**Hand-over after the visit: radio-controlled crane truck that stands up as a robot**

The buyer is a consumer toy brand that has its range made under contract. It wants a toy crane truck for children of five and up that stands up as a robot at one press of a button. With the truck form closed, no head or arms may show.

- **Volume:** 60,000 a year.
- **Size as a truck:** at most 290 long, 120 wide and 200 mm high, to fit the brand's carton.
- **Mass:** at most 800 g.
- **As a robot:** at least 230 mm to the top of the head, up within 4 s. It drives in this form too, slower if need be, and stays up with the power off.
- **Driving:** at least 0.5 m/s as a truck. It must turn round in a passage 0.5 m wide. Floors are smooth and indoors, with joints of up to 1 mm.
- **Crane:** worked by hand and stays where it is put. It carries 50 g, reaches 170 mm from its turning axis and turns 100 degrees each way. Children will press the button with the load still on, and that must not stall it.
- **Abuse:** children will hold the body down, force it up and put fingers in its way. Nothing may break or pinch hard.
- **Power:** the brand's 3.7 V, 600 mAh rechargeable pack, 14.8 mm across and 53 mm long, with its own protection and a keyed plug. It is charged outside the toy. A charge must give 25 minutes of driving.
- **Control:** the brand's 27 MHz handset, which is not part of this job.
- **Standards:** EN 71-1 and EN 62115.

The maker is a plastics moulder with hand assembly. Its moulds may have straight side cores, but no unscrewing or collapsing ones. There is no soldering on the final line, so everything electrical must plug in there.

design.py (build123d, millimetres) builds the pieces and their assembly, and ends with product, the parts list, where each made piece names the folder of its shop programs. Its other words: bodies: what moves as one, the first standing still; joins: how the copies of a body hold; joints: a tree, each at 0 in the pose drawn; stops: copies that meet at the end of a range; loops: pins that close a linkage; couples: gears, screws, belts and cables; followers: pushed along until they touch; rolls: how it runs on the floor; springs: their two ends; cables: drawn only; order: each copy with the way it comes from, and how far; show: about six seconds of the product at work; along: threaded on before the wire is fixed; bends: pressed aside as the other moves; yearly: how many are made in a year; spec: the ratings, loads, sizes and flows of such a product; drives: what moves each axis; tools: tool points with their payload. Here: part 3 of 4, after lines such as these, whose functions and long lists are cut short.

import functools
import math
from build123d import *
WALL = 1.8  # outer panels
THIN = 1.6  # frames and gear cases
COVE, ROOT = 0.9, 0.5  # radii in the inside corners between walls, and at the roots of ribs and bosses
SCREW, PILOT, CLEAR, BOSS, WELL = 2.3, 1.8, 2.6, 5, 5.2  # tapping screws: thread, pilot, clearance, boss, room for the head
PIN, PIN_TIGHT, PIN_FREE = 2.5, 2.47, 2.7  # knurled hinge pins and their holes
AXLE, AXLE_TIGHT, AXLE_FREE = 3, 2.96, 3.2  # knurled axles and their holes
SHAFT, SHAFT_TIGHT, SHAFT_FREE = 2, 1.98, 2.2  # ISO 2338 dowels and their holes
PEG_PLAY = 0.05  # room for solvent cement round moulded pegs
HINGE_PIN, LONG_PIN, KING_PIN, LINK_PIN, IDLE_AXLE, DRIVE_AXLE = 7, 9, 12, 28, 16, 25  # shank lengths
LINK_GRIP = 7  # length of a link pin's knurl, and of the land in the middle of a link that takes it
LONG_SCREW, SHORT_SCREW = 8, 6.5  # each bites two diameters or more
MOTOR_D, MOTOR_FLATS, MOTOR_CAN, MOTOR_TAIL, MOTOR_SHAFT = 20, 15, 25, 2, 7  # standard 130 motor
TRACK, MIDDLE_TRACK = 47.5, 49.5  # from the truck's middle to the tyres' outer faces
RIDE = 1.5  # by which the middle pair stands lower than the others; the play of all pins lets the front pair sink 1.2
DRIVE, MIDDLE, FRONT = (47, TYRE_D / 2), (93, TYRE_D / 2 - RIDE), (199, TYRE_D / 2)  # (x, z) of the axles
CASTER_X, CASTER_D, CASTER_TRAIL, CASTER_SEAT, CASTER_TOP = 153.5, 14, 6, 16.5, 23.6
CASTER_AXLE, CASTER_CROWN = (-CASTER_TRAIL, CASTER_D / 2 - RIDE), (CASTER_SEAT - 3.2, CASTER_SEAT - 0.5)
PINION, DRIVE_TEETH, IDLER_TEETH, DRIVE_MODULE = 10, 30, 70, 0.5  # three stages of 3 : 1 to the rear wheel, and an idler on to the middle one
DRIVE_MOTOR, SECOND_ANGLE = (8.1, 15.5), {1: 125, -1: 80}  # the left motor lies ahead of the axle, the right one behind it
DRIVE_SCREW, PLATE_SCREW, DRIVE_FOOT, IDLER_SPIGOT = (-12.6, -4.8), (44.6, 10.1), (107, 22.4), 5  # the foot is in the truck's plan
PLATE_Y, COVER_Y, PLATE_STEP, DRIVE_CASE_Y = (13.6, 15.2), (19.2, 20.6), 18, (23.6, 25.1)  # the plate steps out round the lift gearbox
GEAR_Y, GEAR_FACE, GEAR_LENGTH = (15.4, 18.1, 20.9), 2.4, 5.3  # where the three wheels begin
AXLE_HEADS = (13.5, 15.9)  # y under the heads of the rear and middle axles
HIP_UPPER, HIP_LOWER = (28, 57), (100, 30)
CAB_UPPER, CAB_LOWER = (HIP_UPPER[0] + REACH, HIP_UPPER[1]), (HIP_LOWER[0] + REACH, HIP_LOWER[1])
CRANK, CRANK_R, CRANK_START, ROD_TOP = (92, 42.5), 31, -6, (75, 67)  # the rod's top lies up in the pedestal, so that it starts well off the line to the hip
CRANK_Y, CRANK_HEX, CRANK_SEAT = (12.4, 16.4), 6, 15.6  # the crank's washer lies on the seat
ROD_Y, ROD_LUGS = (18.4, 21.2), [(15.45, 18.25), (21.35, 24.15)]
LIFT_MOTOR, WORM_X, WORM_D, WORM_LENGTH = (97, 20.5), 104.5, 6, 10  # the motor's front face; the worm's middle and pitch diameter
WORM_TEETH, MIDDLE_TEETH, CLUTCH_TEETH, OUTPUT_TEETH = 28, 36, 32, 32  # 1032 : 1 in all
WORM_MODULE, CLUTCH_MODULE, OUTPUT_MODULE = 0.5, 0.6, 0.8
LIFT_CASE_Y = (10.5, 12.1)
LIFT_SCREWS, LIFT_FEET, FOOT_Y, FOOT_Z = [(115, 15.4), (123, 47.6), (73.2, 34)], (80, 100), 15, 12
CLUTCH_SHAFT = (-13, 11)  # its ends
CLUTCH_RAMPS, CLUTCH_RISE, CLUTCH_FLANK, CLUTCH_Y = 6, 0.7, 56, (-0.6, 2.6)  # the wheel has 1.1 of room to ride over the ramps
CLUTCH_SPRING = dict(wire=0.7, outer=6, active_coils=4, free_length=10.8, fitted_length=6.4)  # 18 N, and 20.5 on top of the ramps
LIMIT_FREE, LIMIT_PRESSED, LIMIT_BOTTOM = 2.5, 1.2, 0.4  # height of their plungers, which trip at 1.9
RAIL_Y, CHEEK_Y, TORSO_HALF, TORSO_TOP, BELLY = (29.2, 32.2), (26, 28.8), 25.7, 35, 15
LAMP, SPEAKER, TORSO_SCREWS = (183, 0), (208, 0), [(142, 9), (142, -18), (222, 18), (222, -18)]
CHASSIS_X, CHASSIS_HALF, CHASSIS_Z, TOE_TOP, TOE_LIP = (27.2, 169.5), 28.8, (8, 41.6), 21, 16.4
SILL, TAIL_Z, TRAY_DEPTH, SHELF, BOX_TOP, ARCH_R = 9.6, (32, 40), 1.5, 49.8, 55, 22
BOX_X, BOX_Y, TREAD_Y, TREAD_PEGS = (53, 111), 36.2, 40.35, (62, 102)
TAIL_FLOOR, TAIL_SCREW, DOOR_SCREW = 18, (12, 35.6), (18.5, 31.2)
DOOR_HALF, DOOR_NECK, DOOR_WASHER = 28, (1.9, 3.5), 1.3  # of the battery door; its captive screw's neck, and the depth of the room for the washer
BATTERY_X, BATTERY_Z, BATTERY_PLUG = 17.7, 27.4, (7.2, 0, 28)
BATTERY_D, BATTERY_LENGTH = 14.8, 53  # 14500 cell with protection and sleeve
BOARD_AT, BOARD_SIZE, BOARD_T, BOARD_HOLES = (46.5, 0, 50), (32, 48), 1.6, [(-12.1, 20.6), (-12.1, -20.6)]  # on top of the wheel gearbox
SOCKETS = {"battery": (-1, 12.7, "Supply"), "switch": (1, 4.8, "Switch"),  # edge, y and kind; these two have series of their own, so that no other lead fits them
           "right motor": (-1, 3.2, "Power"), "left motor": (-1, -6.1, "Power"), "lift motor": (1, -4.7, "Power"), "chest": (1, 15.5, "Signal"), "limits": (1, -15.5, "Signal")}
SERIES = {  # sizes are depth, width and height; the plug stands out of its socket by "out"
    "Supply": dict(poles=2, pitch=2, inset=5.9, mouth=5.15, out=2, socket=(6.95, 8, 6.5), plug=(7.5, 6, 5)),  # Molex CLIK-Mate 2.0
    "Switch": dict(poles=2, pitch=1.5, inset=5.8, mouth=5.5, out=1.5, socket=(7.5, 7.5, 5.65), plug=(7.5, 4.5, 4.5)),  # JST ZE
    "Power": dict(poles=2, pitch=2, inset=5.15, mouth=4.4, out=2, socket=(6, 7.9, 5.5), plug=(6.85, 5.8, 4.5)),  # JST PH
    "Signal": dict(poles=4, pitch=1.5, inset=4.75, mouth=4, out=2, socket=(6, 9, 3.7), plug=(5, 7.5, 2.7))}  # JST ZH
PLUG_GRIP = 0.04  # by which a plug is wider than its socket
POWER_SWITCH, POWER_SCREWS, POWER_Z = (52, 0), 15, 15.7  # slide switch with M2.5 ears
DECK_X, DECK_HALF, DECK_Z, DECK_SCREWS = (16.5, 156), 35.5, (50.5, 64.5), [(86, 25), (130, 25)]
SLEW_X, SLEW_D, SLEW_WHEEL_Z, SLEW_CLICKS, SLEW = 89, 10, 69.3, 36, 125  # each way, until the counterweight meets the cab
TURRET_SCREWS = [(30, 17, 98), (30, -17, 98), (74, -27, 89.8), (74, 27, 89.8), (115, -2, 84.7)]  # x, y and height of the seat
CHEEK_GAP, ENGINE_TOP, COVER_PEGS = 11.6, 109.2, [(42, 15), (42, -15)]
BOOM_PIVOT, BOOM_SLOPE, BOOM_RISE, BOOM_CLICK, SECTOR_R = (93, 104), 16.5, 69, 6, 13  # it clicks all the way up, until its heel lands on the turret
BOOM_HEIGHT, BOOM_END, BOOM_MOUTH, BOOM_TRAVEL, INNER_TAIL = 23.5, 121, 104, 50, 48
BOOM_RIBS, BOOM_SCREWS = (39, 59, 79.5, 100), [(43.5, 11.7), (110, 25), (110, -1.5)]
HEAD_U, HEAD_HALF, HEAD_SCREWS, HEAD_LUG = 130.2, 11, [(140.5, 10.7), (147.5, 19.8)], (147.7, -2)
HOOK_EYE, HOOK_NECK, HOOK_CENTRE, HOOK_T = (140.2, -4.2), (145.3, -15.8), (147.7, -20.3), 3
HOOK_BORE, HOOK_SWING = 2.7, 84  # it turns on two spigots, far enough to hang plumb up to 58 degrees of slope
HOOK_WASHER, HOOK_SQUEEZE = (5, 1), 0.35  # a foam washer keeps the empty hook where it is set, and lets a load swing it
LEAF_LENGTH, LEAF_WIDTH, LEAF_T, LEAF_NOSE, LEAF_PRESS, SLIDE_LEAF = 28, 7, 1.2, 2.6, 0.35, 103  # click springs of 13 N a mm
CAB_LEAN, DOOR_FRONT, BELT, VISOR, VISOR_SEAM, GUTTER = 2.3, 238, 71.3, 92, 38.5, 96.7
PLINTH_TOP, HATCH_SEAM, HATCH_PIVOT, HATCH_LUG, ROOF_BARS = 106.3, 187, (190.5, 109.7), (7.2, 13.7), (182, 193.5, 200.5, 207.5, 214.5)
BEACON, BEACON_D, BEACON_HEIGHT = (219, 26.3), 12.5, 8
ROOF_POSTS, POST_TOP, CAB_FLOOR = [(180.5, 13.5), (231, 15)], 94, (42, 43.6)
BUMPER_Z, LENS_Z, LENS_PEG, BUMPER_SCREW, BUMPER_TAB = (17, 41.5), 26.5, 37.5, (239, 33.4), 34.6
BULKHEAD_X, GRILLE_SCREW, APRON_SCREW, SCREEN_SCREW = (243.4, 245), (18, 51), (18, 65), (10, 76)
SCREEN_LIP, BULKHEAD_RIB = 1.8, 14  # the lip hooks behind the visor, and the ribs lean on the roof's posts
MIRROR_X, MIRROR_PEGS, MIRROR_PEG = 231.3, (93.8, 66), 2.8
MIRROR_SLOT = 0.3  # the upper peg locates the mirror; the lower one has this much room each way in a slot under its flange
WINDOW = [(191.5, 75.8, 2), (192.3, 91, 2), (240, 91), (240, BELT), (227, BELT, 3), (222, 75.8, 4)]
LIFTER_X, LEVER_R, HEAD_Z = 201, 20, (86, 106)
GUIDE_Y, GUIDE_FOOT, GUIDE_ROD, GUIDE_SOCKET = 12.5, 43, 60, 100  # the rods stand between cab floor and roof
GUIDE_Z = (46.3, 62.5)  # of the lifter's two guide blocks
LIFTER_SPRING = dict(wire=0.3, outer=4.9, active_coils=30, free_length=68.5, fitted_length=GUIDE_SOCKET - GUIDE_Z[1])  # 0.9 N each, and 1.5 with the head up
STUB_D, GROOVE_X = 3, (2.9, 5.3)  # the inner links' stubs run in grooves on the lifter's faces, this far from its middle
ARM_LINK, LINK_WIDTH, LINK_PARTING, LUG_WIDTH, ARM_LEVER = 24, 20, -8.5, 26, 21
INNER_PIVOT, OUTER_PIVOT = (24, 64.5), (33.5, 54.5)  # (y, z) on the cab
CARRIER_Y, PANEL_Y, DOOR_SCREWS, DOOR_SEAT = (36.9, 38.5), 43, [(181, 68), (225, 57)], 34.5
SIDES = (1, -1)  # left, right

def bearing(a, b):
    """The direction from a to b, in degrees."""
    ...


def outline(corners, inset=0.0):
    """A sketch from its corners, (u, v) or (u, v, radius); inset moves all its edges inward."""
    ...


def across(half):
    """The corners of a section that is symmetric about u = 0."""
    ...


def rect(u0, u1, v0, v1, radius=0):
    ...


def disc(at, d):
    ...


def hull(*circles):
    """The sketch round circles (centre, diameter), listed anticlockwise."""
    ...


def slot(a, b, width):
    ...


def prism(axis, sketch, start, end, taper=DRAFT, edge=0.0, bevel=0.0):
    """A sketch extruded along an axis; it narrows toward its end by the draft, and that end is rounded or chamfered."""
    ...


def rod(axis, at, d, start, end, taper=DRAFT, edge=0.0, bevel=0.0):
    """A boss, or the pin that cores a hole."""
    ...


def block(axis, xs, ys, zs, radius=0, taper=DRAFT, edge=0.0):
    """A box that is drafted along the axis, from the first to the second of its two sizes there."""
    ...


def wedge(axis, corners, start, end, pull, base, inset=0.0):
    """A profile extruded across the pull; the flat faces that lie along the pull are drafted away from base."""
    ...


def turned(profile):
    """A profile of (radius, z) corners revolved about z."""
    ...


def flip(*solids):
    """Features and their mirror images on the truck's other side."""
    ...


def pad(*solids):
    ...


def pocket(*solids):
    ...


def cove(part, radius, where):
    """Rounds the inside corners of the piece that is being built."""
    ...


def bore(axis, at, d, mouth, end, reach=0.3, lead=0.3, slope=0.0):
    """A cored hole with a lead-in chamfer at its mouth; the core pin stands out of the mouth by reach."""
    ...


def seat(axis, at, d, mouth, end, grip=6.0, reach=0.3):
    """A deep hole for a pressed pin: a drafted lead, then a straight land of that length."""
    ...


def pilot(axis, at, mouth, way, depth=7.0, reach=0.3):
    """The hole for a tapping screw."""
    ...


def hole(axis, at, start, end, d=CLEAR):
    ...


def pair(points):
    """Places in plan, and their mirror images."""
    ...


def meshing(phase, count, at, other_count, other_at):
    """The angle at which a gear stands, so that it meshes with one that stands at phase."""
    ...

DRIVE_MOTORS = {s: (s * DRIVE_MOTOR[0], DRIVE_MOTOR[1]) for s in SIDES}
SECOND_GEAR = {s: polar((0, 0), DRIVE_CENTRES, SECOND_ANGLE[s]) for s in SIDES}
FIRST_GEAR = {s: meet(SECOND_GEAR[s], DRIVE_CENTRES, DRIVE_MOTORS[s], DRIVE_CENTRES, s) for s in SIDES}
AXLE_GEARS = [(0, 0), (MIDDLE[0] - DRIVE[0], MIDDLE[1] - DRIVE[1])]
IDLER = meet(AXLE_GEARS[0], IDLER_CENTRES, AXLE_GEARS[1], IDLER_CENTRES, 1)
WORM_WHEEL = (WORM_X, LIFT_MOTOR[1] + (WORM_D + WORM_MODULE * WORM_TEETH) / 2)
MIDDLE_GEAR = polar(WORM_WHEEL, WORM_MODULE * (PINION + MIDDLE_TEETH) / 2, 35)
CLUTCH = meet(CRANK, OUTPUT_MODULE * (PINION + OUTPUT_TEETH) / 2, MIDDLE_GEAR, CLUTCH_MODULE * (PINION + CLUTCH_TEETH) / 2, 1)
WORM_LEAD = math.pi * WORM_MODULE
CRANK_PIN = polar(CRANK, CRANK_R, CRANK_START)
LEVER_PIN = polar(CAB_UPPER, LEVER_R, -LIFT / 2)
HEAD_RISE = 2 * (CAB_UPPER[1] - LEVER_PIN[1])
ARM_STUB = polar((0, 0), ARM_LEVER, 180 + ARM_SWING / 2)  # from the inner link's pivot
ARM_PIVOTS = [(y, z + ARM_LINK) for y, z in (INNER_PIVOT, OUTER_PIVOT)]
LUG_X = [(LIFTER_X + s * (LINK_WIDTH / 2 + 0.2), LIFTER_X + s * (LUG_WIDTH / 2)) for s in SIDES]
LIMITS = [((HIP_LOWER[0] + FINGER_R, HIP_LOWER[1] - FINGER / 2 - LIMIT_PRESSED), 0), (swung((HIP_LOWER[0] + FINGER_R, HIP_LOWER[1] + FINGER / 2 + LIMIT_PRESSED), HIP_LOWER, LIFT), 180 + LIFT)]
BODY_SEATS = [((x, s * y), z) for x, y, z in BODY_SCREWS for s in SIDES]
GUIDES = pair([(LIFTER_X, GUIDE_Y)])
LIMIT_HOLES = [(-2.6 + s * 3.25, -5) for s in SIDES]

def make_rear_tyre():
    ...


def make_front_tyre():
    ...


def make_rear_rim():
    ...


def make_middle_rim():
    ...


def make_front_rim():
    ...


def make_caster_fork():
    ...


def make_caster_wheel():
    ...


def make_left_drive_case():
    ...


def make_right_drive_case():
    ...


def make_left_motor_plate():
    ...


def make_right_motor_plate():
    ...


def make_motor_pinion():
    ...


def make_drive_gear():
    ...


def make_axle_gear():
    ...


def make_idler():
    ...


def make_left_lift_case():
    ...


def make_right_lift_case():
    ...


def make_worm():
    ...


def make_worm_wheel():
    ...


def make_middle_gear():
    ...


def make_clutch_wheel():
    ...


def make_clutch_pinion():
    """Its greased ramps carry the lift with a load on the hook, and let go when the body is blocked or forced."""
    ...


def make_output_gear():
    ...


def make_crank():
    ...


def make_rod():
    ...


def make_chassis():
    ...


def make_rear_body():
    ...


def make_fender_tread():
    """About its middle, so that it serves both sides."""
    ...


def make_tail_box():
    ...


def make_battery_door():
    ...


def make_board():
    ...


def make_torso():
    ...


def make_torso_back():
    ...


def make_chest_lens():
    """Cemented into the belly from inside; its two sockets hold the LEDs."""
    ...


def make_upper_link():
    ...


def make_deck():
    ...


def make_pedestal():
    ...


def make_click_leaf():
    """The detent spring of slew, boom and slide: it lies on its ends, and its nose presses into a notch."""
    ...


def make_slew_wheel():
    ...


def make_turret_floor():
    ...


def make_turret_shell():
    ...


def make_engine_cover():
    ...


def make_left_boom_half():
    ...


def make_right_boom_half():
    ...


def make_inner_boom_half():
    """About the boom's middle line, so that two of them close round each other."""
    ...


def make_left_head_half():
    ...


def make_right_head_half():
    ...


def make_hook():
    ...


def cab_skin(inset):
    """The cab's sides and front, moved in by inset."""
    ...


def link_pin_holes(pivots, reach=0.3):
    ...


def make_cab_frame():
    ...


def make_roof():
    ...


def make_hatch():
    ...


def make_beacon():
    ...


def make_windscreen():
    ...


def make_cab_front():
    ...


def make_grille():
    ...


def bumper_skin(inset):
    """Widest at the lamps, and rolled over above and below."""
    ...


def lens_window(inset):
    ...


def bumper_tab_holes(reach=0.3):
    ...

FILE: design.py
def make_bumper():
    (bottom, top), rear, (back, face) = BUMPER_Z, DOOR_FRONT + 1, BULKHEAD_X
    rib = [(back + 0.3, 46), (ROOF_POSTS[1][0] + 4.4, 52), (ROOF_POSTS[1][0] + 4.1, 78), (back + 0.3, 79)]
    with BuildPart() as part:
        pad(bumper_skin(0) & block("x", (rear, 262), (-50, 50), BUMPER_Z))
        pocket(bumper_skin(2.3) & block("x", (rear - 1, 262), (-50, 50), (bottom + THIN, top - THIN)), block("z", (230, 250), (-37.5, 37.5), (10, 22), taper=0), block("z", (230, back), (-37, 37), (36, 45), taper=0))
        pad(bumper_skin(1) & block("x", (262, 250), (-30.6, 30.6), (31.8, top - 0.4)), bumper_skin(1) & block("x", (262, 253), (-13, 13), (bottom + 1, 32.5)),
            prism("x", outline(across([(28, top - 1), (24, 70), (15, 80.5, 3)])), face, back), *flip(bumper_skin(1) & block("x", (262, 235.6), (30.2, 36.6), (BUMPER_TAB - 2.2, BUMPER_TAB + 0.24))),
            *flip(wedge("y", rib, BULKHEAD_RIB - 0.7, BULKHEAD_RIB + 0.7, "-X", back)),
            *flip(wedge("z", [(255, 11.5), (260.4, 12.5), (260.4, 17.5), (255, 19.5)], 23.4, 26, "+X", 255), block("x", (255, 259.4), (12.2, 14.2), (20, 24))))  # tow hooks
        cove(part, ROOT, lambda p: abs(p.X - back) < 0.01 and p.Z > top + 1 or abs(p.Z - top + THIN) < 0.2 and abs(p.Y) < 1)
        pocket(block("x", (262, 251.6), (-29, 29), (33.4, 45), 2), block("x", (262, 254.6), (-10, 10), (25.2, 30), 0.8), block("x", (262, 254.6), (-11, 11), (20, 23.4), 0.8),
               *(rod("x", (s * 28.4, z), 3.2, 259, 255.5) for s in SIDES for z in (22.7, 31)), *flip(lens_window(0) - bumper_skin(1.1)), *bumper_tab_holes(),
               *flip(hole("x", (LENS_PEG, LENS_Z), 246, 258, 2.5)),
               *(hole("x", (s * y, z), 240, 246) for y, z in (GRILLE_SCREW, APRON_SCREW, SCREEN_SCREW) for s in SIDES))
        pad(prism("y", hull(((250.6, 36.3), 3.6), ((255.2, 36.3), 3.3)), -23, 23, 0), *flip(block("x", (251, 257.4), (16.5, 19), (34, 38.6))),  # the bar under the grille
            block("x", (254, 256.6), (-4.5, 4.5), (26.2, 29), 0.8), *(block("x", (254, 257.2), (2.4 * k - 0.55, 2.4 * k + 0.55), (19.4, 21.4)) for k in range(-4, 5)))  # winch and step
    return part.part


def make_bumper_lens():
    """Alike above and below its middle, so that it serves both corners."""
    with BuildPart() as part:
        pad((bumper_skin(-0.4) - bumper_skin(1.1)) & lens_window(0.1), rod("x", (LENS_PEG, LENS_Z), 2.5 - PEG_PLAY, 258, 248.6, 0, bevel=0.3) & bumper_skin(0.5))
    return part.part


def guide_holes(reach=0.3):
    return [bore("z", at, PIN_FREE, GUIDE_Z[0], GUIDE_Z[1] + 1, reach, 0.2) for at in GUIDES]


def make_lifter():
    """It carries the head, and its two grooves swing the arms. The upper link's pin only pushes its foot up, and two springs bring it down,
    so that a finger under the head or behind an arm gets about 3 N at most, anywhere in the stroke."""
    x, (pin_x, pin_z), (low, high), (bottom, top) = LIFTER_X, LEVER_PIN, HEAD_Z, GUIDE_Z
    sole, stub_z, stop = pin_z + PIN / 2, INNER_PIVOT[1] + ARM_STUB[1], PLINTH_TOP - WALL - HEAD_RISE - 0.6
    plate = across([(GUIDE_Y, bottom + 0.1), (GUIDE_Y, top - 0.1), (10, top - 0.1), (4.5, 82), (4.5, low), (8.4, low, 1), (8.4, high - 0.4, 3)])
    foot = [(x, sole - 0.15), (pin_x - 1, sole + 0.01), (pin_x - 3, sole + 1), (pin_x - 3, sole + 2.6), (x, sole + 3)]
    spine = [(x, sole + 1), (pin_x - 2, sole + 1.3), (pin_x - 2, sole + 3), (x - 3, top - 0.5), (x - 3, top + 5.5), (x - 9, stop - 3), (x - 9, stop), (x - 2.5, stop + 0.1), (x - 2.5, low + 4), (x, low + 8)]  # its shoulder stops under the roof
    with BuildPart() as part:
        pad(prism("x", outline(plate), x + 1, x - 1), *flip(*(block("x", (x + 1, x + s * 2.6), (GUIDE_Y - 2.6, GUIDE_Y + 2.6), GUIDE_Z, 0.7) for s in SIDES)),
            wedge("y", foot, -4.05, 4.05, "-X", x), wedge("y", spine, -2.2, 0.2, "-X", x), *(rod("x", (s * 4.5, low + 4.6), 2.45, x, x + 3.4, bevel=0.3) for s in SIDES))
        pad(*(block("x", (x, x - s * GROOVE_X[1]), (-s * 0.1, s * (GUIDE_Y - 2)), (stub_z + lip * (STUB_D / 2 + 0.06), stub_z + lip * (STUB_D / 2 + 2.3))) for s in SIDES for lip in SIDES))  # the stubs slide in from the sides
        pocket(*guide_holes(), hole("x", (0, low + 11), x - 2, x + 2))
    return part.part


def make_robot_head():
    back, (low, high) = LIFTER_X + 1, HEAD_Z
    face, skull = back + 13, across([(5.5, low, 1), (8.8, low + 5, 2), (8.8, high - 0.4, 4)])
    with BuildPart() as part:
        pad(prism("x", outline(skull), back, face, 2, 0.4), *flip(block("x", (back, back + 7), (7.6, 9.6), (low + 7, low + 16), 0.8, 2)),  # helmet and ears
            wedge("y", [(back, high - 1), (back, high - 0.3), (back - 2.2, high - 0.3), (back - 2.2, high + 1), (face + 1.6, high - 0.4), (face + 1.6, high - 6.5), (face - 1, high - 7)], -1.3, 1.3, "+X", back - 2.2),
            prism("x", outline(across([(2.2, low + 1.2), (4.6, low + 4.5), (4.6, low + 8), (0, low + 9.4)])), face - 0.5, face + 1.4, 20))  # crest and mouth plate
        pocket(prism("x", outline(skull, THIN), back, face - 2.2, 2), *flip(prism("x", outline([(1.2, low + 10.4), (6, low + 10.6), (7, low + 13.4), (1.2, low + 12.4)]), face + 0.1, face - 0.9, 5)))
        pad(rod("x", (0, low + 11), BOSS, face - 2, back), *(rod("x", (s * 4.5, low + 4.6), 5, face - 2, back) for s in SIDES))
        pocket(pilot("x", (0, low + 11), back, 1, 8), *(rod("x", (s * 4.5, low + 4.6), 2.55, back, back + 7) for s in SIDES))
    return part.part


# ---------------------------------------------------------------- arms
def link_bore(at):
    """A land in the middle of the link with a lead from either end, so that the pin grips whichever way round the link lies."""
    half, land = LINK_WIDTH / 2, LINK_GRIP / 2
    return [cut for s in SIDES for cut in seat("x", at, PIN_TIGHT, s * half, 0, land)]


def arm_link(lever):
    """About its pivot on the cab, in the middle of its width."""
    half, ends, (tip, root) = LINK_WIDTH / 2, [(0, 0), (0, ARM_LINK)], GROOVE_X
    with BuildPart() as part:
        for end in (-half, half):
            pad(*(rod("x", at, 5.4, LINK_PARTING, end) for at in ends), prism("x", rect(-1.2, 1.2, 0, ARM_LINK), LINK_PARTING, end))
        if lever:
            pad(prism("x", hull(((0, 0), 7), (ARM_STUB, 5)), LINK_PARTING, -root - 0.2), rod("x", ARM_STUB, STUB_D, -root - 0.4, -tip, 0, bevel=0.3))
        pocket(*(cut for at in ends for cut in link_bore(at)))
    return part.part


def make_inner_arm_link():
    return arm_link(True)


def make_outer_arm_link():
    return arm_link(False)


def arch_line(gap):
    """Where door and fender meet, from the rear to the front."""
    return [(178, 50.5 + gap), (180.5, 53.6 + gap), (208 + gap, 53.6 + gap, 16), (221 + gap, 41.7 + gap), (DOOR_FRONT, 41.7 + gap)]


def fender_front_holes(side, reach=0.3):
    return link_pin_holes([(side * y, z) for y, z in ARM_PIVOTS], reach)

def fender(side):
    inner, face = CARRIER_Y[0], PANEL_Y
    panel = [(115, 50.2, 3), (115, 37.4), (120.5, 33.2), (131.7, 33.2), (131.7, SILL), (DOOR_FRONT, SILL), *arch_line(0)[::-1]]
    well = [(176, 5), (177.5, 41.6, 13), (220.6, 41.6, 20), (221.4, 5)]
    flare = [(179, 43.5), (181, 53.5, 3), (208, 53.5, 16), (221.5, 41, 20), (226.5, 26), (218, 26), (205, 38)]
    carrier = [(176, 49.5), (176, 74), (188, 92, 2), (234, 92), (236, 41), (220, 41), (206, 52.6), (181, 52.6)]
    (iy, iz), (oy, oz) = ARM_PIVOTS
    lug = [(38, iz + 3.2), (iy - 2, iz + 3, 2.8), (iy - 3.8, iz - 1, 2.8), (oy - 1.6, oz - 3, 2.8), (38, oz - 3.2)]
    window = [(min(c[0], 237.4 - (c[1] - BELT) * 0.1), *c[1:]) for c in WINDOW]
    tank = lambda w: wedge("x", [(38, 13 + w), (46.8 - w, 13.2 + w, 2), (46.8 - w, 41.6 - w, 3.5 - w), (38, 42 - w)], 131.9 + w, 168 - w, "+Y", face)
    with BuildPart() as part:
        pad(prism("y", outline(panel), inner, face, edge=0.6))
        pad(prism("y", outline(flare), face - 1, 46.2, edge=1.5), prism("y", outline([(179.5, 41), (180, 44.5), (219, 44.5, 21), (222.6, 26), (210, 26)]), face, 47, edge=0.5),  # wheel arch and its lip
            tank(0), block("y", (117, 129.5), (face - 0.8, 45), (37.4, 46.4), 1.5, edge=0.6), block("y", (221.2, DOOR_FRONT - 0.2), (face - 1, 44.8), (SILL + 0.2, 26.5), 0.6),
            block("y", (235, DOOR_FRONT - 0.3), (face - 1, 45.2), (SILL + 0.4, 40.5), 0.8))
        pocket(prism("y", outline(panel, WALL), inner, face - WALL, edge=ROOT), tank(WALL))
        pad(*(prism("y", outline(well, -THIN), face - 1, 31.7) & block("y", (170, 230), (inner, y), (SILL, 50)) for y in (30, face - 1)))
        cove(part, ROOT, lambda p: abs(p.Y - face + WALL) < 0.01 and 170 < p.X < 225)
        pad(prism("y", outline(carrier), *CARRIER_Y), prism("y", outline([(176.3, 54.6), (176.3, 73.8), (188, 91.4), (190.6, 91.4), (190.6, 54.6)]), CARRIER_Y[1] - 0.2, 42) & cab_skin(WALL + 0.15),
            *(wedge("x", [(face - 1.5, 45.5), (face - 1.5, root), (inner + 0.6, root + 0.8), (inner + 0.6, z), (33.3, z - 4), (33.3, 45.7)], x, x + WALL, "-Y", inner)
              for x, root, z in ((176.6, 49.6, 73), (183.6, 52.4, 84))),  # ribs from the wheel arch up to the hinge
            prism("y", outline(window, 0.15), inner, 44) & cab_skin(0.4))  # this pad is the door's dark window
        pocket(prism("y", outline(well), 48, 33.3, edge=THIN / 2), prism("y", outline(window, 1.6), inner, 44) & cab_skin(2))
        pad(rod("y", FRONT, 7, 32.5, 35.6), rod("y", FRONT, 7, 32.5, 27.6), *(rod("y", at, 8.4, inner + 0.5, DOOR_SEAT - THIN) for at in DOOR_SCREWS),
            *(wedge("x", [(41.2 if xs[0] > 200 and c[0] == 38 else c[0], *c[1:]) for c in lug], *xs, "-Y", inner) & cab_skin(1.9) for xs in LUG_X))
        pad(*(wedge("x", [(face, 17), (47.6, 17.2), (47.6, 42.6, 4), (face - 0.5, 43)], x - 1.9, x + 1.9, "+Y", face) - tank(1) for x in (144.5, 160)),  # tank straps, bolts and rail
            *(rod("y", (x, 20.5), 2.8, 47, 48.5, edge=0.4) for x in (144.5, 160)), block("y", (132.2, 167.7), (44, 48.4), (13.6, 17.8), edge=0.6),
            *(prism("y", slot((120, z), (126.5, z), 2.4), 44.5, 45.8, edge=0.5) for z in (39.8, 43.8)), block("y", (233.5, DOOR_FRONT - 0.5), (44, 46), (17.5, 24), 1, edge=0.4))
        pocket(*(block("y", (x, x + 4.6), (face + 0.1, face - 0.8), (44.6, 47.2), 0.4) for x in [132.5 + 7.3 * k for k in range(6)]),
               *(prism("y", outline(p), 47, 46.1, 10) for p in ([(134, 35), (141, 35), (138.5, 26), (134.5, 26)], [(150.5, 35), (156.5, 35), (154, 26), (148, 26)], [(163.2, 35), (166, 35), (166, 26), (162.7, 26)])),
               block("y", (226.5, 233.2), (45, 42.4), (13.2, 24.3), 0.5), block("y", (199.1, 199.9), (44, 38), (74, 93), taper=0) - cab_skin(0.8),
               bore("y", FRONT, AXLE_FREE, 27.6, 36), *(rod("y", at, BOSS + 0.6, 41.5, DOOR_SEAT) for at in DOOR_SCREWS), *(hole("y", at, 30, 36) for at in DOOR_SCREWS), *fender_front_holes(1))
        if side < 0:
            mirror(about=Plane.XZ, mode=Mode.REPLACE)
    return part.part


def make_left_fender():
    return fender(1)


def make_right_fender():
    return fender(-1)


def door(side):
    shape = [(166.6, 50.9, 1), *arch_line(0.3), (DOOR_FRONT, BELT), (236, VISOR - 0.2), (233.9, GUTTER - 0.4), (169.1, GUTTER - 0.4, 1)]
    groove = lambda sketch, depth=0.5: prism("y", sketch, 47, 37, 0) - cab_skin(depth)
    relief = lambda sketch, height: (prism("y", sketch, 37, 47, 0) & cab_skin(-height)) - cab_skin(1)
    with BuildPart() as part:
        pad(prism("y", outline(shape), 36, 47) & cab_skin(0))
        pocket(cab_skin(WALL), prism("y", outline(WINDOW), 47, 36, 0))
        pad(*(relief(rect(171, 181.5, z, z + 1.8, 0.8), 0.5) for z in (77.5, 81.5, 85.5, 89.5)), relief(outline([(169.8, 54.5, 1.5), (180.2, 55, 1.5), (180.6, 69.5, 1.5), (170.4, 69.5, 1.5)]), 0.5),  # louvres and locker
            relief(rect(236, DOOR_FRONT - 0.3, 43, 66, 0.8), 0.5), *(rod("y", at, BOSS + 0.2, 44, DOOR_SEAT) & cab_skin(0.9) for at in DOOR_SCREWS))
        pocket(groove(outline([(181.8, 52), (182.6, 52), (183.8, 98), (183, 98)])), groove(outline([(198.3, 52), (199.1, 52), (200, 98), (199.2, 98)])),  # panel seams
               groove(rect(186.5, 195.5, 57.5, 65, 2), 0.7), groove(rect(200, 206.5, 57, 65.5, 1.5), 0.7),
               *(pilot("y", at, DOOR_SEAT, 1, 5.45) for at in DOOR_SCREWS), hole("y", (MIRROR_X, MIRROR_PEGS[0]), 38, 47, MIRROR_PEG),
               prism("y", slot(*((MIRROR_X, MIRROR_PEGS[1] + s * MIRROR_SLOT) for s in SIDES), MIRROR_PEG), 38, 47, 0))
        pad(relief(rect(202.3, 204.2, 57.8, 64.7, 0.8), 0.4))  # handle
        if side < 0:
            mirror(about=Plane.XZ, mode=Mode.REPLACE)
    return part.part


def make_left_door():
    return door(1)


def make_right_door():
    return door(-1)


def make_mirror():
    """Alike in front and behind, so that it serves both sides."""
    (top, bottom), stay, bend = MIRROR_PEGS, 49.3, 4
    path = Wire([Edge.make_line((0, 42.7, top), (0, stay - bend, top)), Edge.make_tangent_arc((0, stay - bend, top), (0, 1, 0), (0, stay, top - bend)), Edge.make_line((0, stay, top - bend), (0, stay, bottom + 3)),
                 Edge.make_tangent_arc((0, stay, bottom + 3), (0, 0, -1), (0, stay - 3, bottom)), Edge.make_line((0, stay - 3, bottom), (0, 43.8, bottom))])
    with BuildPart() as part:
        pad(Solid.sweep(Plane.XZ.offset(-42.7) * disc((0, top), 3), path))
        pad(*(block("x", (0, s * 2.1), (45.6, 53.6), zs, 2, 3, 1) for zs in ((78, 89.5), (68, 76.3)) for s in SIDES),
            *(rod("y", (0, z), 4.6, y, y + 1.4, 0, 0.5) for z, y in ((top, 42.5), (bottom, 43.6))), *(rod("y", (0, z), MIRROR_PEG - PEG_PLAY, y + 0.2, y - 2.4, 0, bevel=0.3) for z, y in ((top, 42.5), (bottom, 43.6))))
    return part.part


# ---------------------------------------------------------------- pins and axles: the head bears on z = 0
def pin_profile(d, length):
    r, head, high = d / 2, 0.84 * d, 0.9
    return [(0, high), (head - 0.25, high), (head, high - 0.25), (head, 0), (r + 0.15, 0), (r, -0.15), (r, 0.3 - length), (r - 0.25, -length), (0, -length)]


def headed(d, length):
    with BuildPart() as part:
        with BuildSketch(Plane.XZ):
            Polygon(*pin_profile(d, length)[::-1], align=None)
        revolve(axis=Axis.Z)
    return part.part


def make_hinge_pin():
    return headed(PIN, HINGE_PIN)


def make_long_pin():
    return headed(PIN, LONG_PIN)


def make_king_pin():
    return headed(PIN, KING_PIN)


def make_link_pin():
    return headed(PIN, LINK_PIN)


def make_idle_axle():
    return headed(AXLE, IDLE_AXLE)


def make_drive_axle():
    return headed(AXLE, DRIVE_AXLE)


def coil(spring):
    with BuildPart() as part:
        with BuildSketch():
            Circle(spring["outer"] / 2)
            Circle(spring["outer"] / 2 - spring["wire"], mode=Mode.SUBTRACT)
        extrude(amount=spring["fitted_length"])
    return part.part


def make_clutch_spring():
    return coil(CLUTCH_SPRING)


def make_lifter_spring():
    return coil(LIFTER_SPRING)


# ---------------------------------------------------------------- bought parts
def make_screw(length):
    with BuildPart() as part:
        pad(turned([(0, 1.9), (1.45, 1.9), (2.2, 1.1), (2.2, 0), (SCREW / 2, 0), (SCREW / 2, 1.85 - length), (0.25, -length), (0, -length)]))
        pocket(block("z", (-1.1, 1.1), (-0.25, 0.25), (2, 0.9), taper=0), block("z", (-0.25, 0.25), (-1.1, 1.1), (2, 0.9), taper=0))
    return part.part


def make_door_screw():
    r, neck = DOOR_NECK[0] / 2, DOOR_NECK[1]
    with BuildPart() as part:
        pad(turned([(0, 2.1), (1.45, 2.1), (2.5, 0.9), (2.5, 0), (r, 0), (r, -neck), (1.25, -neck), (1.25, -7.7), (0.95, -8), (0, -8)]))
        pocket(block("z", (-1.2, 1.2), (-0.25, 0.25), (2.2, 1), taper=0), block("z", (-0.25, 0.25), (-1.2, 1.2), (2.2, 1), taper=0))
    return part.part


def make_retaining_washer():
    with BuildPart() as part:
        pad(prism("z", disc((0, 0), 4.5) - disc((0, 0), DOOR_NECK[0] + 0.1), 0, 0.5, 0))
    return part.part


def make_hook_washer():
    with BuildPart() as part:
        pad(prism("z", disc((0, 0), HOOK_WASHER[0]) - disc((0, 0), HOOK_BORE - 0.2), 0, HOOK_WASHER[1], 0))
    return part.part


def make_insert():
    with BuildPart() as part:
        pad(prism("z", disc((0, 0), 3.5) - disc((0, 0), 2.5), 0, -4, 0))
    return part.part


def make_dowel(d, length):
    with BuildPart() as part:
        Cylinder(d / 2, length, align=(Align.CENTER, Align.CENTER, Align.MIN))
        chamfer(part.edges().filter_by(GeomType.CIRCLE), d / 10)
    return part.part


def make_washer():
    with BuildPart() as part:
        pad(prism("z", disc((0, 0), 7) - disc((0, 0), 3.2), 0, 0.5, 0))
    return part.part


MOTOR_TABS = [(11.6, s * 3, 2 - MOTOR_CAN) for s in SIDES]


def make_motor():
    with BuildPart() as part:
        pad(hole("z", (0, 0), -MOTOR_CAN, 0, MOTOR_D) & block("z", (-11, 11), (-MOTOR_FLATS / 2, MOTOR_FLATS / 2), (-30, 1), taper=0))
        pad(hole("z", (0, 0), -MOTOR_CAN - MOTOR_TAIL, -MOTOR_CAN, 10), hole("z", (0, 0), 0, 1.6, 6), *(block("x", (9, x), (y - 0.9, y + 0.9), (z - 0.2, z + 0.2), taper=0) for x, y, z in MOTOR_TABS))
        pocket(hole("z", (0, 0), -26.1, 2, SHAFT + 0.06))
    return part.part


def make_motor_shaft():
    with BuildPart() as part:
        pad(rod("z", (0, 0), SHAFT, -26, MOTOR_SHAFT, 0, bevel=0.2))
    return part.part


LIMIT_LEGS = [(-2.6 + 5.08 * k, -9.5) for k in (1, 0, -1)]  # common, normally open, normally closed


def make_limit_switch():
    with BuildPart() as part:
        pad(block("z", (-9, 3.8), (-2.9, 2.9), (-6.5, 0), taper=0), *(block("z", (x - 0.45, x + 0.45), (-0.3, 0.3), (-6, z), taper=0) for x, z in LIMIT_LEGS))
        pocket(*(hole("y", at, -4, 4, 2) for at in LIMIT_HOLES), block("z", (-0.65, 0.65), (-1.5, 1.5), (LIMIT_BOTTOM - 4.2, 1), taper=0))
    return part.part


def make_limit_plunger():
    with BuildPart() as part:
        pad(prism("y", outline([(-0.6, -4.2), (0.6, -4.2), (0.6, 0, 0.5), (-0.6, 0, 0.5)]), -1.45, 1.45, 0))
    return part.part


POWER_LEGS = [(3 * k, 0, 8) for k in (-1, 0, 1)]


def make_power_switch():
    with BuildPart() as part:
        pad(block("z", (-9.75, 9.75), (-2.9, 2.9), (0, 0.5), taper=0), block("z", (-5.2, 5.2), (-2.8, 2.8), (0, 5.5), taper=0), *(block("z", (x - 0.25, x + 0.25), (-0.9, 0.9), (5, z), taper=0) for x, _, z in POWER_LEGS))
        pocket(*(hole("z", (s * POWER_SCREWS / 2, 0), -1, 1, 2.5) for s in SIDES), block("z", (-3, 3), (-1.55, 1.55), (-1, 3), taper=0))
    return part.part


def make_power_knob():
    with BuildPart() as part:
        pad(block("z", (-1.5, 1.5), (-1.5, 1.5), (2.95, -8.4), taper=0))
    return part.part


def make_battery():
    with BuildPart() as part:
        pad(turned([(0, 0), (BATTERY_D / 2, 0, 0.8), (BATTERY_D / 2, BATTERY_LENGTH, 0.8), (0, BATTERY_LENGTH)]))
    return part.part


def make_battery_socket():
    with BuildPart() as part:
        pad(block("z", (-1.9, 1.9), (-4.5, 7.5), (0, 5.8), taper=0), block("z", (-1.2, 1.2), (-2, 5), (5.8, 6.5), taper=0))
        pocket(block("z", (-1.3, 1.3), (-5, 1.5), (0.6 + PLUG_GRIP / 2, 5.2 - PLUG_GRIP / 2), taper=0))
    return part.part


def make_battery_plug():
    with BuildPart() as part:
        pad(block("z", (-1.9, 1.9), (-7.5, -4.5), (0, 5.8), taper=0), block("z", (-1.3, 1.3), (-5, 1.5), (0.6, 5.2), taper=0))
    return part.part


def plug_body(kind, grip=0.0):
    size = SERIES[kind]
    (depth, width, height), end, middle = size["plug"], size["mouth"] + size["out"], size["socket"][2] / 2
    return block("z", (end - depth, end), ((grip - width) / 2, (width - grip) / 2), (middle - height / 2, middle + height / 2), taper=0)


def make_socket(kind):
    """Side entry, with its mouth toward +x."""
    (depth, width, height), mouth = SERIES[kind]["socket"], SERIES[kind]["mouth"]
    with BuildPart() as part:
        pad(block("z", (mouth - depth, mouth), (-width / 2, width / 2), (0, height), taper=0))
        pocket(plug_body(kind, PLUG_GRIP))
    return part.part


def make_plug(kind):
    with BuildPart() as part:
        pad(plug_body(kind))
    return part.part


SPEAKER_TABS = [(-9.5, s * 3, 3) for s in SIDES]


def make_speaker():
    with BuildPart() as part:
        pad(turned([(0, 1.2), (4, 1.2), (12, 0.4), (12, 0), (13.5, 0), (13.5, 2.4), (6.2, 2.4), (6.2, 5.5), (0, 5.5)]), *(block("z", (x - 1, x + 1), (y - 1, y + 1), (2, z), taper=0) for x, y, z in SPEAKER_TABS))
    return part.part


def make_led():
    with BuildPart() as part:
        pad(turned([(0, 0), (1.9, 0), (1.9, 1), (1.5, 1), (1.5, 5.15, 1.4), (0, 5.15)]), *(block("z", (s * 1, s * 1.5), (-0.25, 0.25), (0.2, -4), taper=0) for s in SIDES))
    return part.part


# ---------------------------------------------------------------- where the repeated pieces stand
X, Y, Z = Vector(1, 0, 0), Vector(0, 1, 0), Vector(0, 0, 1)


def facing(x, y, z, way, x_dir=None):
    """A place whose z axis points that way: out of the work, for a screw or pin."""
    return Plane((x, y, z), x_dir=x_dir, z_dir=way).location


def across_at(at, y, side):
    return facing(at[0], side * y, at[1], Y * side)


def geared(at, angle, y=0):
    return Pos(at[0], y, at[1]) * Rot(0, -angle, 0)


def from_below(points, z):
    return [facing(x, y, z, -Z) for x, y in points]


def in_drive(at, angle, y, side):
    """A gear of the wheel gearbox, whose own y points outward."""
    return GEARBOX * geared(at, angle, side * y) * Rot(90 - 90 * side, 0, 0)


def on_board(edge, y, kind):
    return Pos(BOARD_AT[0] + edge * (BOARD_SIZE[0] / 2 - SERIES[kind]["inset"]), y, BOARD_AT[2] + BOARD_T) * Rot(0, 0, 90 - 90 * edge)


TRUCK, GEARBOX = Pos(0, 0, RIDE), Pos(DRIVE[0], 0, DRIVE[1])  # the truck's frame above the floor, and the gearbox's in it
HALF_TURNS = [Rot(0, 0, 0), Rot(0, 0, 180)]  # left, right
SOCKET_PLACES = {kind: [on_board(*at) for at in SOCKETS.values() if at[2] == kind] for kind in SERIES}
BOOM = geared(BOOM_PIVOT, BOOM_SLOPE)
LIMIT_PLACES = [geared(at, angle, -LIFT_CASE_Y[1] - 2.9) for at, angle in LIMITS]
LIFT_MOTOR_PLACE = facing(LIFT_MOTOR[0], 0, LIFT_MOTOR[1], X, -Y)
MOTOR_PLACES = [*(GEARBOX * facing(s * DRIVE_MOTOR[0], s * (PLATE_Y[0] - 0.1), DRIVE_MOTOR[1], Y * s, Z) for s in SIDES), LIFT_MOTOR_PLACE]
LED_PLACES = [facing(LAMP[0] + s * 3.2, 0, BELLY + WALL + 4, -Z, X) for s in SIDES]
LEAF_PLACES = [facing(SLEW_X + 9.7 - LEAF_PRESS + LEAF_NOSE, 0, DECK_Z[1], Z, Y),
               *(facing(BOOM_PIVOT[0], s * 0.03, BOOM_PIVOT[1] - SECTOR_R + 0.6 + LEAF_PRESS - LEAF_NOSE, Y * s, X * -s) for s in SIDES),
               BOOM * facing(SLIDE_LEAF, 5.3 - LEAF_PRESS + LEAF_NOSE, (BOOM_HEIGHT + LEAF_WIDTH) / 2, -Z, X)]

SECOND_PHASE = {s: meshing(0, DRIVE_TEETH, (0, 0), PINION, SECOND_GEAR[s]) for s in SIDES}
FIRST_PHASE = {s: meshing(SECOND_PHASE[s], DRIVE_TEETH, SECOND_GEAR[s], PINION, FIRST_GEAR[s]) for s in SIDES}
MOTOR_PHASE = {s: meshing(FIRST_PHASE[s], DRIVE_TEETH, FIRST_GEAR[s], PINION, DRIVE_MOTORS[s]) for s in SIDES}
IDLER_PHASE = meshing(0, DRIVE_TEETH, (0, 0), IDLER_TEETH, IDLER)
AXLE_PHASES = [0, meshing(IDLER_PHASE, IDLER_TEETH, IDLER, DRIVE_TEETH, AXLE_GEARS[1])]
CLUTCH_PHASE = meshing(CRANK_START, OUTPUT_TEETH, CRANK, PINION, CLUTCH)
MIDDLE_PHASE = meshing(CLUTCH_PHASE, CLUTCH_TEETH, CLUTCH, PINION, MIDDLE_GEAR)
WORM_WHEEL_PHASE = meshing(MIDDLE_PHASE, MIDDLE_TEETH, MIDDLE_GEAR, PINION, WORM_WHEEL)
WORM_PHASE = -360 * (WORM_LENGTH / 2 + math.radians(WORM_WHEEL_PHASE + 90) * WORM_MODULE * WORM_TEETH / 2) / WORM_LEAD

LONG_SCREWS = {
    "drive case": [GEARBOX * across_at(DRIVE_SCREW, 2, 1)],
    "drive feet": from_below(pair([DRIVE_FOOT]), FOOT_Z - THIN),
    "lift case": [across_at(at, 2, 1) for at in LIFT_SCREWS],
    "lift feet": from_below(pair([(x, FOOT_Y) for x in LIFT_FEET]), FOOT_Z - THIN),
    "crank": [across_at(CRANK, CRANK_SEAT + 0.5, 1)],
    "body": [facing(*at, z - THIN, -Z) for at, z in BODY_SEATS],
    "board": [Pos(BOARD_AT[0] + x, y, BOARD_AT[2] + BOARD_T) for x, y in BOARD_HOLES],
    "tail box": from_below(pair([TAIL_SCREW]), 30 - THIN),
    "torso": [Pos(x, y, TORSO_TOP + THIN) for x, y in TORSO_SCREWS],
    "deck": from_below(pair(DECK_SCREWS), DECK_Z[1] - WALL - THIN),
    "slew": from_below([(SLEW_X, 0)], SLEW_WHEEL_Z - 2.6),
    "turret": [facing(x, y, z - THIN, -Z) for x, y, z in TURRET_SCREWS],
    "roof": from_below(pair(ROOF_POSTS), POST_TOP - THIN),
    "bumper": from_below(pair([BUMPER_SCREW]), BUMPER_TAB - 1.96),
    "cab front": [facing(BULKHEAD_X[0], s * y, z, -X) for y, z in (GRILLE_SCREW, APRON_SCREW) for s in SIDES],
    "head": [facing(LIFTER_X - 1, 0, HEAD_Z[0] + 11, -X)],
}
SHORT_SCREWS = {
    "left plate": [GEARBOX * across_at(PLATE_SCREW, -COVER_Y[0], -1)],
    "right plate": [GEARBOX * across_at(PLATE_SCREW, -COVER_Y[0], 1)],
    "power switch": [Pos(POWER_SWITCH[0] + s * POWER_SCREWS / 2, POWER_SWITCH[1], POWER_Z + 0.5) for s in SIDES],
    "boom": [BOOM * across_at(at, THIN, -1) for at in BOOM_SCREWS],
    "boom head": [BOOM * across_at(at, THIN, -1) for at in HEAD_SCREWS],
    "windscreen": [facing(BULKHEAD_X[0], s * SCREEN_SCREW[0], SCREEN_SCREW[1], -X) for s in SIDES],
    "left door": [across_at(at, THIN - DOOR_SEAT, -1) for at in DOOR_SCREWS],
    "right door": [across_at(at, THIN - DOOR_SEAT, 1) for at in DOOR_SCREWS],
    "beacons": from_below(pair([BEACON]), PLINTH_TOP - WALL),
}
HINGE_PINS = {
    "lower hip": [across_at(HIP_LOWER, CHASSIS_HALF, s) for s in SIDES],
    "upper cab": [across_at(CAB_UPPER, RAIL_Y[1] + 0.05, s) for s in SIDES],
    "lower cab": [across_at(CAB_LOWER, CHEEK_Y[1] - 0.1, s) for s in SIDES],
}
LONG_PINS = {
    "upper hip": [across_at(HIP_UPPER, RAIL_Y[1] + 0.05, s) for s in SIDES],
    "crank": [across_at(CRANK_PIN, ROD_Y[1] + 0.2, 1)],
    "rod": [across_at(ROD_TOP, ROD_LUGS[1][1], 1)],
}
LINK_PINS = {
    **{f"{hand} {link} {end}": [facing(LUG_X[0][1] + 0.1, s * y, z + rise, X)] for hand, s in (("left", 1), ("right", -1))
       for link, (y, z) in (("inner", INNER_PIVOT), ("outer", OUTER_PIVOT)) for end, rise in (("cab", 0), ("arm", ARM_LINK))},
    "boom": [across_at(BOOM_PIVOT, CHEEK_GAP + WALL + 0.3, 1)],
}


def every(table):
    return [place for places in table.values() for place in places]


def copies(*roles):
    """The names of the screws and pins that have these jobs."""
    names = []
    for piece, table in (("Long screw", LONG_SCREWS), ("Short screw", SHORT_SCREWS), ("Hinge pin", HINGE_PINS), ("Long pin", LONG_PINS), ("Link pin", LINK_PINS)):
        jobs = [job + (" pin" if "pin" in piece else "") for job, places in table.items() for _ in places]
        names += [f"{piece}-{k + 1}" for k, job in enumerate(jobs) if job in roles]
    return names


def numbered(piece, *numbers):
    return [f"{piece}-{k}" for k in numbers]


if __name__ == "__main__":
    rear_tyre, rear_rim, middle_rim, front_tyre, front_rim, idle_axle, drive_axle = make_rear_tyre(), make_rear_rim(), make_middle_rim(), make_front_tyre(), make_front_rim(), make_idle_axle(), make_drive_axle()
    motor, motor_shaft, motor_pinion, drive_gear, axle_gear, idler = make_motor(), make_motor_shaft(), make_motor_pinion(), make_drive_gear(), make_axle_gear(), make_idler()
    power_socket, power_plug, signal_socket, signal_plug = make_socket("Power"), make_plug("Power"), make_socket("Signal"), make_plug("Signal")
    gear_shaft, lift_shaft, guide_rod, washer, limit_switch, limit_plunger, led = make_dowel(2, 12), make_dowel(2, 22), make_dowel(2.5, GUIDE_ROD), make_washer(), make_limit_switch(), make_limit_plunger(), make_led()
    fender_tread, click_leaf, inner_boom_half, beacon, bumper_lens, mirror_arm = make_fender_tread(), make_click_leaf(), make_inner_boom_half(), make_beacon(), make_bumper_lens(), make_mirror()
    inner_link, outer_link, lifter_spring = make_inner_arm_link(), make_outer_arm_link(), make_lifter_spring()
    long_screw, short_screw, hinge_pin, long_pin, link_pin = make_screw(LONG_SCREW), make_screw(SHORT_SCREW), make_hinge_pin(), make_long_pin(), make_link_pin()
    assembly = Compound(children=[
        TRUCK * make_chassis(),  # Chassis-1
        TRUCK * make_rear_body(),  # Rear body-1
        *[TRUCK * Pos(sum(BOX_X) / 2, s * TREAD_Y, BOX_TOP - 2) * fender_tread for s in SIDES],  # Fender tread
        TRUCK * make_tail_box(),  # Tail box-1
        TRUCK * facing(*DOOR_SCREW, TAIL_FLOOR + DOOR_WASHER, -Z) * make_insert(),  # Insert-1
        TRUCK * make_battery_door(),  # Battery door-1
        TRUCK * facing(*DOOR_SCREW, TAIL_FLOOR - THIN, -Z) * make_door_screw(),  # Door screw-1
        TRUCK * Pos(*DOOR_SCREW, TAIL_FLOOR) * make_retaining_washer(),  # Retaining washer-1
        TRUCK * facing(BATTERY_X, -BATTERY_LENGTH / 2, BATTERY_Z, Y) * make_battery(),  # Battery-1
        TRUCK * Pos(*BATTERY_PLUG) * make_battery_plug(),  # Battery plug-1
        TRUCK * Pos(*BATTERY_PLUG) * make_battery_socket(),  # Battery socket-1
        TRUCK * Pos(*BOARD_AT) * make_board(),  # Board-1
        TRUCK * on_board(*SOCKETS["battery"]) * make_socket("Supply"),  # Supply socket-1
        TRUCK * on_board(*SOCKETS["battery"]) * make_plug("Supply"),  # Supply plug-1
        TRUCK * on_board(*SOCKETS["switch"]) * make_socket("Switch"),  # Switch socket-1
        TRUCK * on_board(*SOCKETS["switch"]) * make_plug("Switch"),  # Switch plug-1
        *[TRUCK * place * power_socket for place in SOCKET_PLACES["Power"]],  # Power socket
        *[TRUCK * place * power_plug for place in SOCKET_PLACES["Power"]],  # Power plug
        *[TRUCK * place * signal_socket for place in SOCKET_PLACES["Signal"]],  # Signal socket
        *[TRUCK * place * signal_plug for place in SOCKET_PLACES["Signal"]],  # Signal plug
        TRUCK * Pos(*POWER_SWITCH, POWER_Z) * make_power_switch(),  # Power switch-1
        TRUCK * Pos(POWER_SWITCH[0] + 1.5, POWER_SWITCH[1], POWER_Z) * make_power_knob(),  # Power knob-1
        *[TRUCK * across_at(at, y, s) * rear_tyre for at, y in ((DRIVE, TRACK), (MIDDLE, MIDDLE_TRACK)) for s in SIDES],  # Rear tyre
        *[TRUCK * across_at(DRIVE, TRACK, s) * rear_rim for s in SIDES],  # Rear rim
        *[TRUCK * across_at(MIDDLE, MIDDLE_TRACK, s) * middle_rim for s in SIDES],  # Middle rim
        *[TRUCK * across_at(FRONT, TRACK, s) * front_tyre for s in SIDES],  # Front tyre
        *[TRUCK * across_at(FRONT, TRACK, s) * front_rim for s in SIDES],  # Front rim
        *[TRUCK * across_at(FRONT, -27.5, -s) * idle_axle for s in SIDES],  # Idle axle
        TRUCK * Pos(CASTER_X, 0, 0) * make_caster_fork(),  # Caster fork-1
        TRUCK * Pos(CASTER_X, 0, 0) * across_at(CASTER_AXLE, 0, 1) * make_caster_wheel(),  # Caster wheel-1
        TRUCK * Pos(CASTER_X, 0, 0) * across_at(CASTER_AXLE, -5, 1) * make_dowel(2, 10),  # Caster pin-1
        TRUCK * Pos(CASTER_X, 0, CASTER_TOP + 0.2) * make_king_pin(),  # King pin-1
        TRUCK * GEARBOX * make_left_drive_case(),  # Left drive case-1
        TRUCK * GEARBOX * make_right_drive_case(),  # Right drive case-1
        TRUCK * GEARBOX * make_left_motor_plate(),  # Left motor plate-1
        TRUCK * GEARBOX * make_right_motor_plate(),  # Right motor plate-1
        *[TRUCK * place * motor for place in MOTOR_PLACES],  # Motor
        *[TRUCK * place * motor_shaft for place in MOTOR_PLACES],  # Motor shaft
        *[TRUCK * in_drive(DRIVE_MOTORS[s], MOTOR_PHASE[s], GEAR_Y[0], s) * motor_pinion for s in SIDES],  # Motor pinion
        *[TRUCK * in_drive(at[s], phase[s], y, s) * drive_gear for at, phase, y in ((FIRST_GEAR, FIRST_PHASE, GEAR_Y[0]), (SECOND_GEAR, SECOND_PHASE, GEAR_Y[1])) for s in SIDES],  # Drive gear

        *[TRUCK * GEARBOX * across_at(at[s], PLATE_Y[0] + 0.2, s) * gear_shaft for at in (FIRST_GEAR, SECOND_GEAR) for s in SIDES],  # Gear shaft
        *[TRUCK * in_drive(IDLER, IDLER_PHASE, GEAR_Y[2], s) * idler for s in SIDES],  # Idler
        *[TRUCK * in_drive(at, phase, GEAR_Y[2], s) * axle_gear for at, phase in zip(AXLE_GEARS, AXLE_PHASES) for s in SIDES],  # Axle gear
        *[TRUCK * GEARBOX * across_at(at, -y, -s) * drive_axle for at, y in zip(AXLE_GEARS, AXLE_HEADS) for s in SIDES],  # Drive axle
        TRUCK * make_left_lift_case(),  # Left lift case-1
        TRUCK * make_right_lift_case(),  # Right lift case-1
        TRUCK * facing(WORM_X - WORM_LENGTH / 2, 0, LIFT_MOTOR[1], X, Z) * Rot(0, 0, WORM_PHASE) * make_worm(),  # Worm-1
        TRUCK * geared(WORM_WHEEL, WORM_WHEEL_PHASE) * make_worm_wheel(),  # Worm wheel-1
        TRUCK * geared(MIDDLE_GEAR, MIDDLE_PHASE) * make_middle_gear(),  # Middle gear-1
        *[TRUCK * across_at(at, -11, 1) * lift_shaft for at in (WORM_WHEEL, MIDDLE_GEAR)],  # Lift shaft
        TRUCK * geared(CLUTCH, CLUTCH_PHASE) * make_clutch_wheel(),  # Clutch wheel-1
        TRUCK * geared(CLUTCH, CLUTCH_PHASE) * make_clutch_pinion(),  # Clutch pinion-1
        TRUCK * across_at(CLUTCH, CLUTCH_SHAFT[0], 1) * make_dowel(2.5, 24),  # Clutch shaft-1
        TRUCK * across_at(CLUTCH, CLUTCH_Y[1], 1) * make_clutch_spring(),  # Clutch spring-1
        TRUCK * across_at(CLUTCH, CLUTCH_Y[1] + CLUTCH_SPRING["fitted_length"], 1) * washer,  # Washer-1
        TRUCK * geared(CRANK, CRANK_START) * make_output_gear(),  # Output gear-1
        TRUCK * geared(CRANK, CRANK_START) * make_crank(),  # Crank-1
        TRUCK * across_at(CRANK, CRANK_SEAT, 1) * washer,  # Washer-2
        TRUCK * geared(CRANK_PIN, bearing(CRANK_PIN, ROD_TOP)) * make_rod(),  # Rod-1
        *[TRUCK * place * limit_switch for place in LIMIT_PLACES],  # Limit switch
        *[TRUCK * place * Pos(0, 0, out) * limit_plunger for place, out in zip(LIMIT_PLACES, (LIMIT_PRESSED, LIMIT_FREE))],  # Limit plunger
        TRUCK * make_torso(),  # Torso-1
        TRUCK * make_torso_back(),  # Torso back-1
        TRUCK * Pos(*LAMP, BELLY + WALL) * make_chest_lens(),  # Chest lens-1
        *[TRUCK * place * led for place in LED_PLACES],  # LED
        TRUCK * Pos(*SPEAKER, BELLY + WALL) * make_speaker(),  # Speaker-1
        TRUCK * make_upper_link(),  # Upper link-1
        TRUCK * across_at(LEVER_PIN, -7, 1) * make_dowel(2.5, 14),  # Lever pin-1
        TRUCK * make_deck(),  # Deck-1
        TRUCK * make_pedestal(),  # Pedestal-1
        *[TRUCK * place * click_leaf for place in LEAF_PLACES],  # Click leaf
        TRUCK * Pos(SLEW_X, 0, SLEW_WHEEL_Z) * make_slew_wheel(),  # Slew wheel-1
        TRUCK * make_turret_floor(),  # Turret floor-1
        TRUCK * make_turret_shell(),  # Turret shell-1
        TRUCK * make_engine_cover(),  # Engine cover-1
        TRUCK * BOOM * make_left_boom_half(),  # Left boom half-1
        TRUCK * BOOM * make_right_boom_half(),  # Right boom half-1
        *[TRUCK * BOOM * Pos(0, 0, BOOM_HEIGHT / 2) * Rot(turn, 0, 0) * inner_boom_half for turn in (0, 180)],  # Inner boom half
        TRUCK * BOOM * make_left_head_half(),  # Left head half-1
        TRUCK * BOOM * make_right_head_half(),  # Right head half-1
        TRUCK * BOOM * make_hook(),  # Hook-1
        TRUCK * BOOM * across_at(HOOK_EYE, HOOK_T / 2 - HOOK_SQUEEZE, 1) * make_hook_washer(),  # Hook washer-1
        TRUCK * make_cab_frame(),  # Cab frame-1
        TRUCK * make_roof(),  # Roof-1
        TRUCK * make_hatch(),  # Hatch-1
        TRUCK * across_at(HATCH_PIVOT, 2.3, 1) * make_dowel(2, 16),  # Hatch pin-1
        *[TRUCK * Pos(x, y, PLINTH_TOP) * beacon for x, y in pair([BEACON])],  # Beacon
        TRUCK * make_windscreen(),  # Windscreen-1
        TRUCK * make_cab_front(),  # Cab front-1
        TRUCK * make_grille(),  # Grille-1
        TRUCK * make_bumper(),  # Bumper-1
        *[TRUCK * place * bumper_lens for place in (Location(), Pos(0, 0, 2 * LENS_Z) * Rot(180, 0, 0))],  # Bumper lens
        *[TRUCK * Pos(*at, GUIDE_FOOT) * guide_rod for at in GUIDES],  # Guide rod
        TRUCK * make_lifter(),  # Lifter-1
        *[TRUCK * Pos(*at, GUIDE_Z[1]) * lifter_spring for at in GUIDES],  # Lifter spring
        TRUCK * make_robot_head(),  # Robot head-1
        *[TRUCK * Pos(LIFTER_X, 0, 0) * turn * Pos(0, *INNER_PIVOT) * inner_link for turn in HALF_TURNS],  # Inner arm link
        *[TRUCK * Pos(LIFTER_X, 0, 0) * turn * Pos(0, *OUTER_PIVOT) * outer_link for turn in HALF_TURNS],  # Outer arm link
        TRUCK * make_left_fender(),  # Left fender-1
        TRUCK * make_right_fender(),  # Right fender-1
        TRUCK * make_left_door(),  # Left door-1
        TRUCK * make_right_door(),  # Right door-1
        *[TRUCK * Pos(MIRROR_X, 0, 0) * turn * mirror_arm for turn in HALF_TURNS],  # Mirror
        *[TRUCK * place * hinge_pin for place in every(HINGE_PINS)],  # Hinge pin
        *[TRUCK * place * long_pin for place in every(LONG_PINS)],  # Long pin
        *[TRUCK * place * link_pin for place in every(LINK_PINS)],  # Link pin
        *[TRUCK * place * long_screw for place in every(LONG_SCREWS)],  # Long screw
        *[TRUCK * place * short_screw for place in every(SHORT_SCREWS)],  # Short screw
    ])


# ---------------------------------------------------------------- the product
ORANGE, BLACK, GREY, SILVER, WHITE, ZINC = "#f3a347 plastic", "#242628 plastic", "#45484b plastic", "#9ba1a8 plastic", "white plastic", "zinc steel"
